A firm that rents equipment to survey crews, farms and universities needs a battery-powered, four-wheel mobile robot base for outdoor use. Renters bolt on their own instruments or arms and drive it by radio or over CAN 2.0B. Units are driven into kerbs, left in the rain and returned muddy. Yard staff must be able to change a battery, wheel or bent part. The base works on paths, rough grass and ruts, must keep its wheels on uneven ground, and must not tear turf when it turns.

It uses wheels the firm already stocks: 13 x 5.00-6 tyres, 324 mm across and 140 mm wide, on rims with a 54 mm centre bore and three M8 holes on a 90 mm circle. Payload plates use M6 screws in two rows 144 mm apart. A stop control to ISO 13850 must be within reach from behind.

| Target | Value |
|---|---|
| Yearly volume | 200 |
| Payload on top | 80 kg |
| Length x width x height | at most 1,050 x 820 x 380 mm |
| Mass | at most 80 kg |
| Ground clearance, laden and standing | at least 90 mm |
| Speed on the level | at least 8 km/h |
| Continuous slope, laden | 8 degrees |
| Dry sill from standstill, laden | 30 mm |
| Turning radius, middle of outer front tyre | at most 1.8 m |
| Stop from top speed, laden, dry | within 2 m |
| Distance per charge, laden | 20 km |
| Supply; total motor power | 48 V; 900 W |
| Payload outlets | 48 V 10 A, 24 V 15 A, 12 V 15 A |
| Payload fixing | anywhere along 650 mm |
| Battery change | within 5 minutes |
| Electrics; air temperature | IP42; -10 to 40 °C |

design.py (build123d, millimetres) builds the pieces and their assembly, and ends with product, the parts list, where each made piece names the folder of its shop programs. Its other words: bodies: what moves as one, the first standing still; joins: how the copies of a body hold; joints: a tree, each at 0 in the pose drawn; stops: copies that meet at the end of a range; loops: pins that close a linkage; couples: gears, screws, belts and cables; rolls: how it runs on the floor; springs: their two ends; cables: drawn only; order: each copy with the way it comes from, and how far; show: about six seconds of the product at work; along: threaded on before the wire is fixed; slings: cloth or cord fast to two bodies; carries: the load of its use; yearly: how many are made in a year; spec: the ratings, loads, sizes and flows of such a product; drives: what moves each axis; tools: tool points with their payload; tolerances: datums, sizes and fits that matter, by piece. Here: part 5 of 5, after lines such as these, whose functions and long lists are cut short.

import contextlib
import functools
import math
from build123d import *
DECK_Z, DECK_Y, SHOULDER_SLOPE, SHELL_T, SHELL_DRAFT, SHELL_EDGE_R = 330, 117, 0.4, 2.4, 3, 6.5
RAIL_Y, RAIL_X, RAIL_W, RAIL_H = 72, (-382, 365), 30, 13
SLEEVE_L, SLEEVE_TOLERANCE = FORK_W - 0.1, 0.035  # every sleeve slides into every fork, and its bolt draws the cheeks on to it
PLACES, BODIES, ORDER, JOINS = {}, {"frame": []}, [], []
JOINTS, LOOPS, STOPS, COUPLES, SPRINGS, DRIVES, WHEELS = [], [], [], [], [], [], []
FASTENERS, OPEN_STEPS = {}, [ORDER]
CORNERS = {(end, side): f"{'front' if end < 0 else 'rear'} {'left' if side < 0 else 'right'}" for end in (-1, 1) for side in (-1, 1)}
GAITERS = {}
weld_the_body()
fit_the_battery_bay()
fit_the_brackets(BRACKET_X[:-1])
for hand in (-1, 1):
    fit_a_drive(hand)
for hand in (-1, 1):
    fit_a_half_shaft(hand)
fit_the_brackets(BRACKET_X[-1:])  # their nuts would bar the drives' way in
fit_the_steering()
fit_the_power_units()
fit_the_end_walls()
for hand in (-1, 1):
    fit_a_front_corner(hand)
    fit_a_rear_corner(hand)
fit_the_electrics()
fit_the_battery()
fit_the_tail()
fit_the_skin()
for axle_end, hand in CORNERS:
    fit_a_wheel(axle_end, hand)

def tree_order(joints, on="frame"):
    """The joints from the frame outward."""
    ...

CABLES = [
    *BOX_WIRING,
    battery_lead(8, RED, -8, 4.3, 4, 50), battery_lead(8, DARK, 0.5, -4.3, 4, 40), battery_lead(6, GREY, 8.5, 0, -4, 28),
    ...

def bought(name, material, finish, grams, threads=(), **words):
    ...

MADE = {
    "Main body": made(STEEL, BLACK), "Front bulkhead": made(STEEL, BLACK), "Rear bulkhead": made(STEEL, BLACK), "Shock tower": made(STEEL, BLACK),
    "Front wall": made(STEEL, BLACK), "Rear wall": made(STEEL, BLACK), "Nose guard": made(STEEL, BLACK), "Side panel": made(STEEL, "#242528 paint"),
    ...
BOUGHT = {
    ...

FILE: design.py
    "Nose lamp": bought("flexible LED light bar 24 V 3 W, smoked sleeve, self-adhesive, with flying lead", "silicone", "#18191c plastic", 14),
    "Marker lamp": bought("LED marker lamp 24 V 0.5 W, amber, with flying lead", "pc", "#f2d500 plastic", 2),
    "Nyloc nut": {"bought": "ISO7040 M8"}, "Thin nut": {"bought": "ISO4035 M10"}, "Washer": bought("heavy washer 8.4 x 21 x 4, DIN 7349", "steel", "zinc steel", 9), "Set screw": {"bought": "ISO4026 M6x8"},
    "Tapping screw": {"bought": "TAPPING 3.5x9.5"}, "Clinch nut": {"bought": "CLINCH M4"}, "Board standoff": {"bought": "STANDOFF M3x8"}, "Hatch standoff": {"bought": "STANDOFF M3x7"},
    "Dowel": {"bought": "ISO2338 5x8"}, "Stop pin": {"bought": "ISO2338 6x12"}, "Rail screw": {"bought": "ISO10642 M5x30", "finish": "zinc steel"},
    # Every screw that has no nyloc nut and doesn't go into plastic is fitted with medium threadlocker.
    **{name: {"bought": f"{standard} M{size}x{length}", "finish": "zinc steel"} for name, (standard, size, length) in FASTENERS.items()},
}
LEVEL = {f"{corner} lower arm": 0 for corner in CORNERS.values()}

product = {
    "name": "Four-wheel Ackermann robot base",
    "yearly": 200,
    "pieces": {**{name: {"folder": name.lower().replace(" ", "_"), **words} for name, words in MADE.items()}, **BOUGHT},
    "bodies": BODIES,
    "joins": JOINS,
    "joints": tree_order(JOINTS),
    "loops": LOOPS,
    "stops": STOPS,
    "couples": COUPLES,
    "springs": SPRINGS,
    "slings": [[gaiter, "frame", "rack"] for gaiter in GAITERS.values()],  # each gaiter is tied to a bush and to the rack's end, and folds between them
    "drives": DRIVES,
    "tolerances": {"Pivot sleeve": {"datums": [[5, 0, 0]], "features": [{"at": [5, 0, SLEEVE_L], "place": SLEEVE_TOLERANCE}]}},
    "rolls": {"along": [-1, 0, 0], "wheels": WHEELS},
    "tools": [{"on": "Payload rail-1", "at": [0, 0, DECK_Z + RAIL_H], "payload_kg": 80}],
    "carries": [{"on": ["Payload rail-1", "Payload rail-2"], "newtons": 785}],

    # 48 V (42 to 54.6): 50 A with everything at its rating and 100 A for 10 s, both at 42 V. Pack (80 A fuse), blind-mate plug and battery socket (100 A), 16 mm2 to the contactor and both bars of the fuse box.
    # The power button works the switch in the pack's BMS: off, every socket is dead. The fuses are changed under the hatch.
    # Behind the contactor: 30 A and 4 mm2 to each servo driver (12 A, 36 A peak); 10 A and 1.5 mm2 to the steering unit (3 A). The contactor's own relay precharges them, only as it closes.
    # Ahead of it: 15 A and 1.5 mm2 through the outlet relay to the 48 V outlet (10 A); 15 A to each payload converter, which limits its own output (24 V, 15 A; 12 V, 15 A; 2.5 mm2); 5 A to the auxiliary converter. One 10 A way is spare.
    # 24 V, 3 A, auxiliary, shared with no payload: the control board (0.7 A), which makes 5 V (receiver, CAN) and 3.3 V, and switches the coils of contactor and relay, the fan, the nose lamp and both markers;
    # and the drivers' logic with both brakes (0.35 A each). While the release button is held the brakes lift, and the stopped robot can be pushed.
    # Each driver feeds its motor and brake through a 10 mm cable (4 x 1.5 and 2 x 0.5 mm2), and has one of 5 mm to the encoder and one to its braking resistor (900 W at 55 V) and that one's thermal switch.
    # The resistors take hard stops (530 J laden); with a full or cold pack the board holds the speed downhill to 3.5 km/h, which gives them 85 W each. It runs the fan whenever a driver reports braking into them.
    # Charging, 54.6 V, 10 A, 2.5 mm2: tail socket, the 15 A fuse on the fuse box's separate way, the pack's charging port, which has its own fuse, is dead until it senses the charger and then forbids driving.
    # Each of the board's nine plugs has another series or pin count, and each CAN plug a TVS array beside it.
    # CAN 1 joins the board to both drivers, the steering unit with its angle sensor, and the battery; CAN 2 and the stop signal, a floating opto-coupler output that opens on a stop, go to the user's socket.
    # Stop, category 1: each of the button's two contacts carries 24 V to one safe stop input of both drivers, which brake into the resistors and after 1.2 s cut the torque and close the brakes.
    # After the button is released, the contactor stays open until the operator enables the drives again.
    # Heat: about 15 W stay in the box, whose 0.11 m2 rise by 14 K; drivers and payload converters give theirs to the steel body, and the resistors theirs to the fan's air, which leaves 17 K warmer.
    "cables": CABLES,
    "order": ORDER,
    "show": [
        {"move": {**LEVEL, "roll": 600}, "seconds": 1.5},
        {"move": {**LEVEL, "steering": 130}, "seconds": 0.8},
        {"move": {**LEVEL, "steering": -130}, "seconds": 1.2},
        {"move": {**LEVEL, "steering": 0, "front left lower arm": 18, "rear right lower arm": 15}, "seconds": 0.8},
        {"move": {**LEVEL, "steering": 0}, "seconds": 0.6},
        {"move": {**LEVEL, "roll": 0}, "seconds": 1.3},
    ],
    "spec": {"size": [920, 740, 350], "grams": 71000, "volts": 48, "watts": 900, "ip": 42},
}
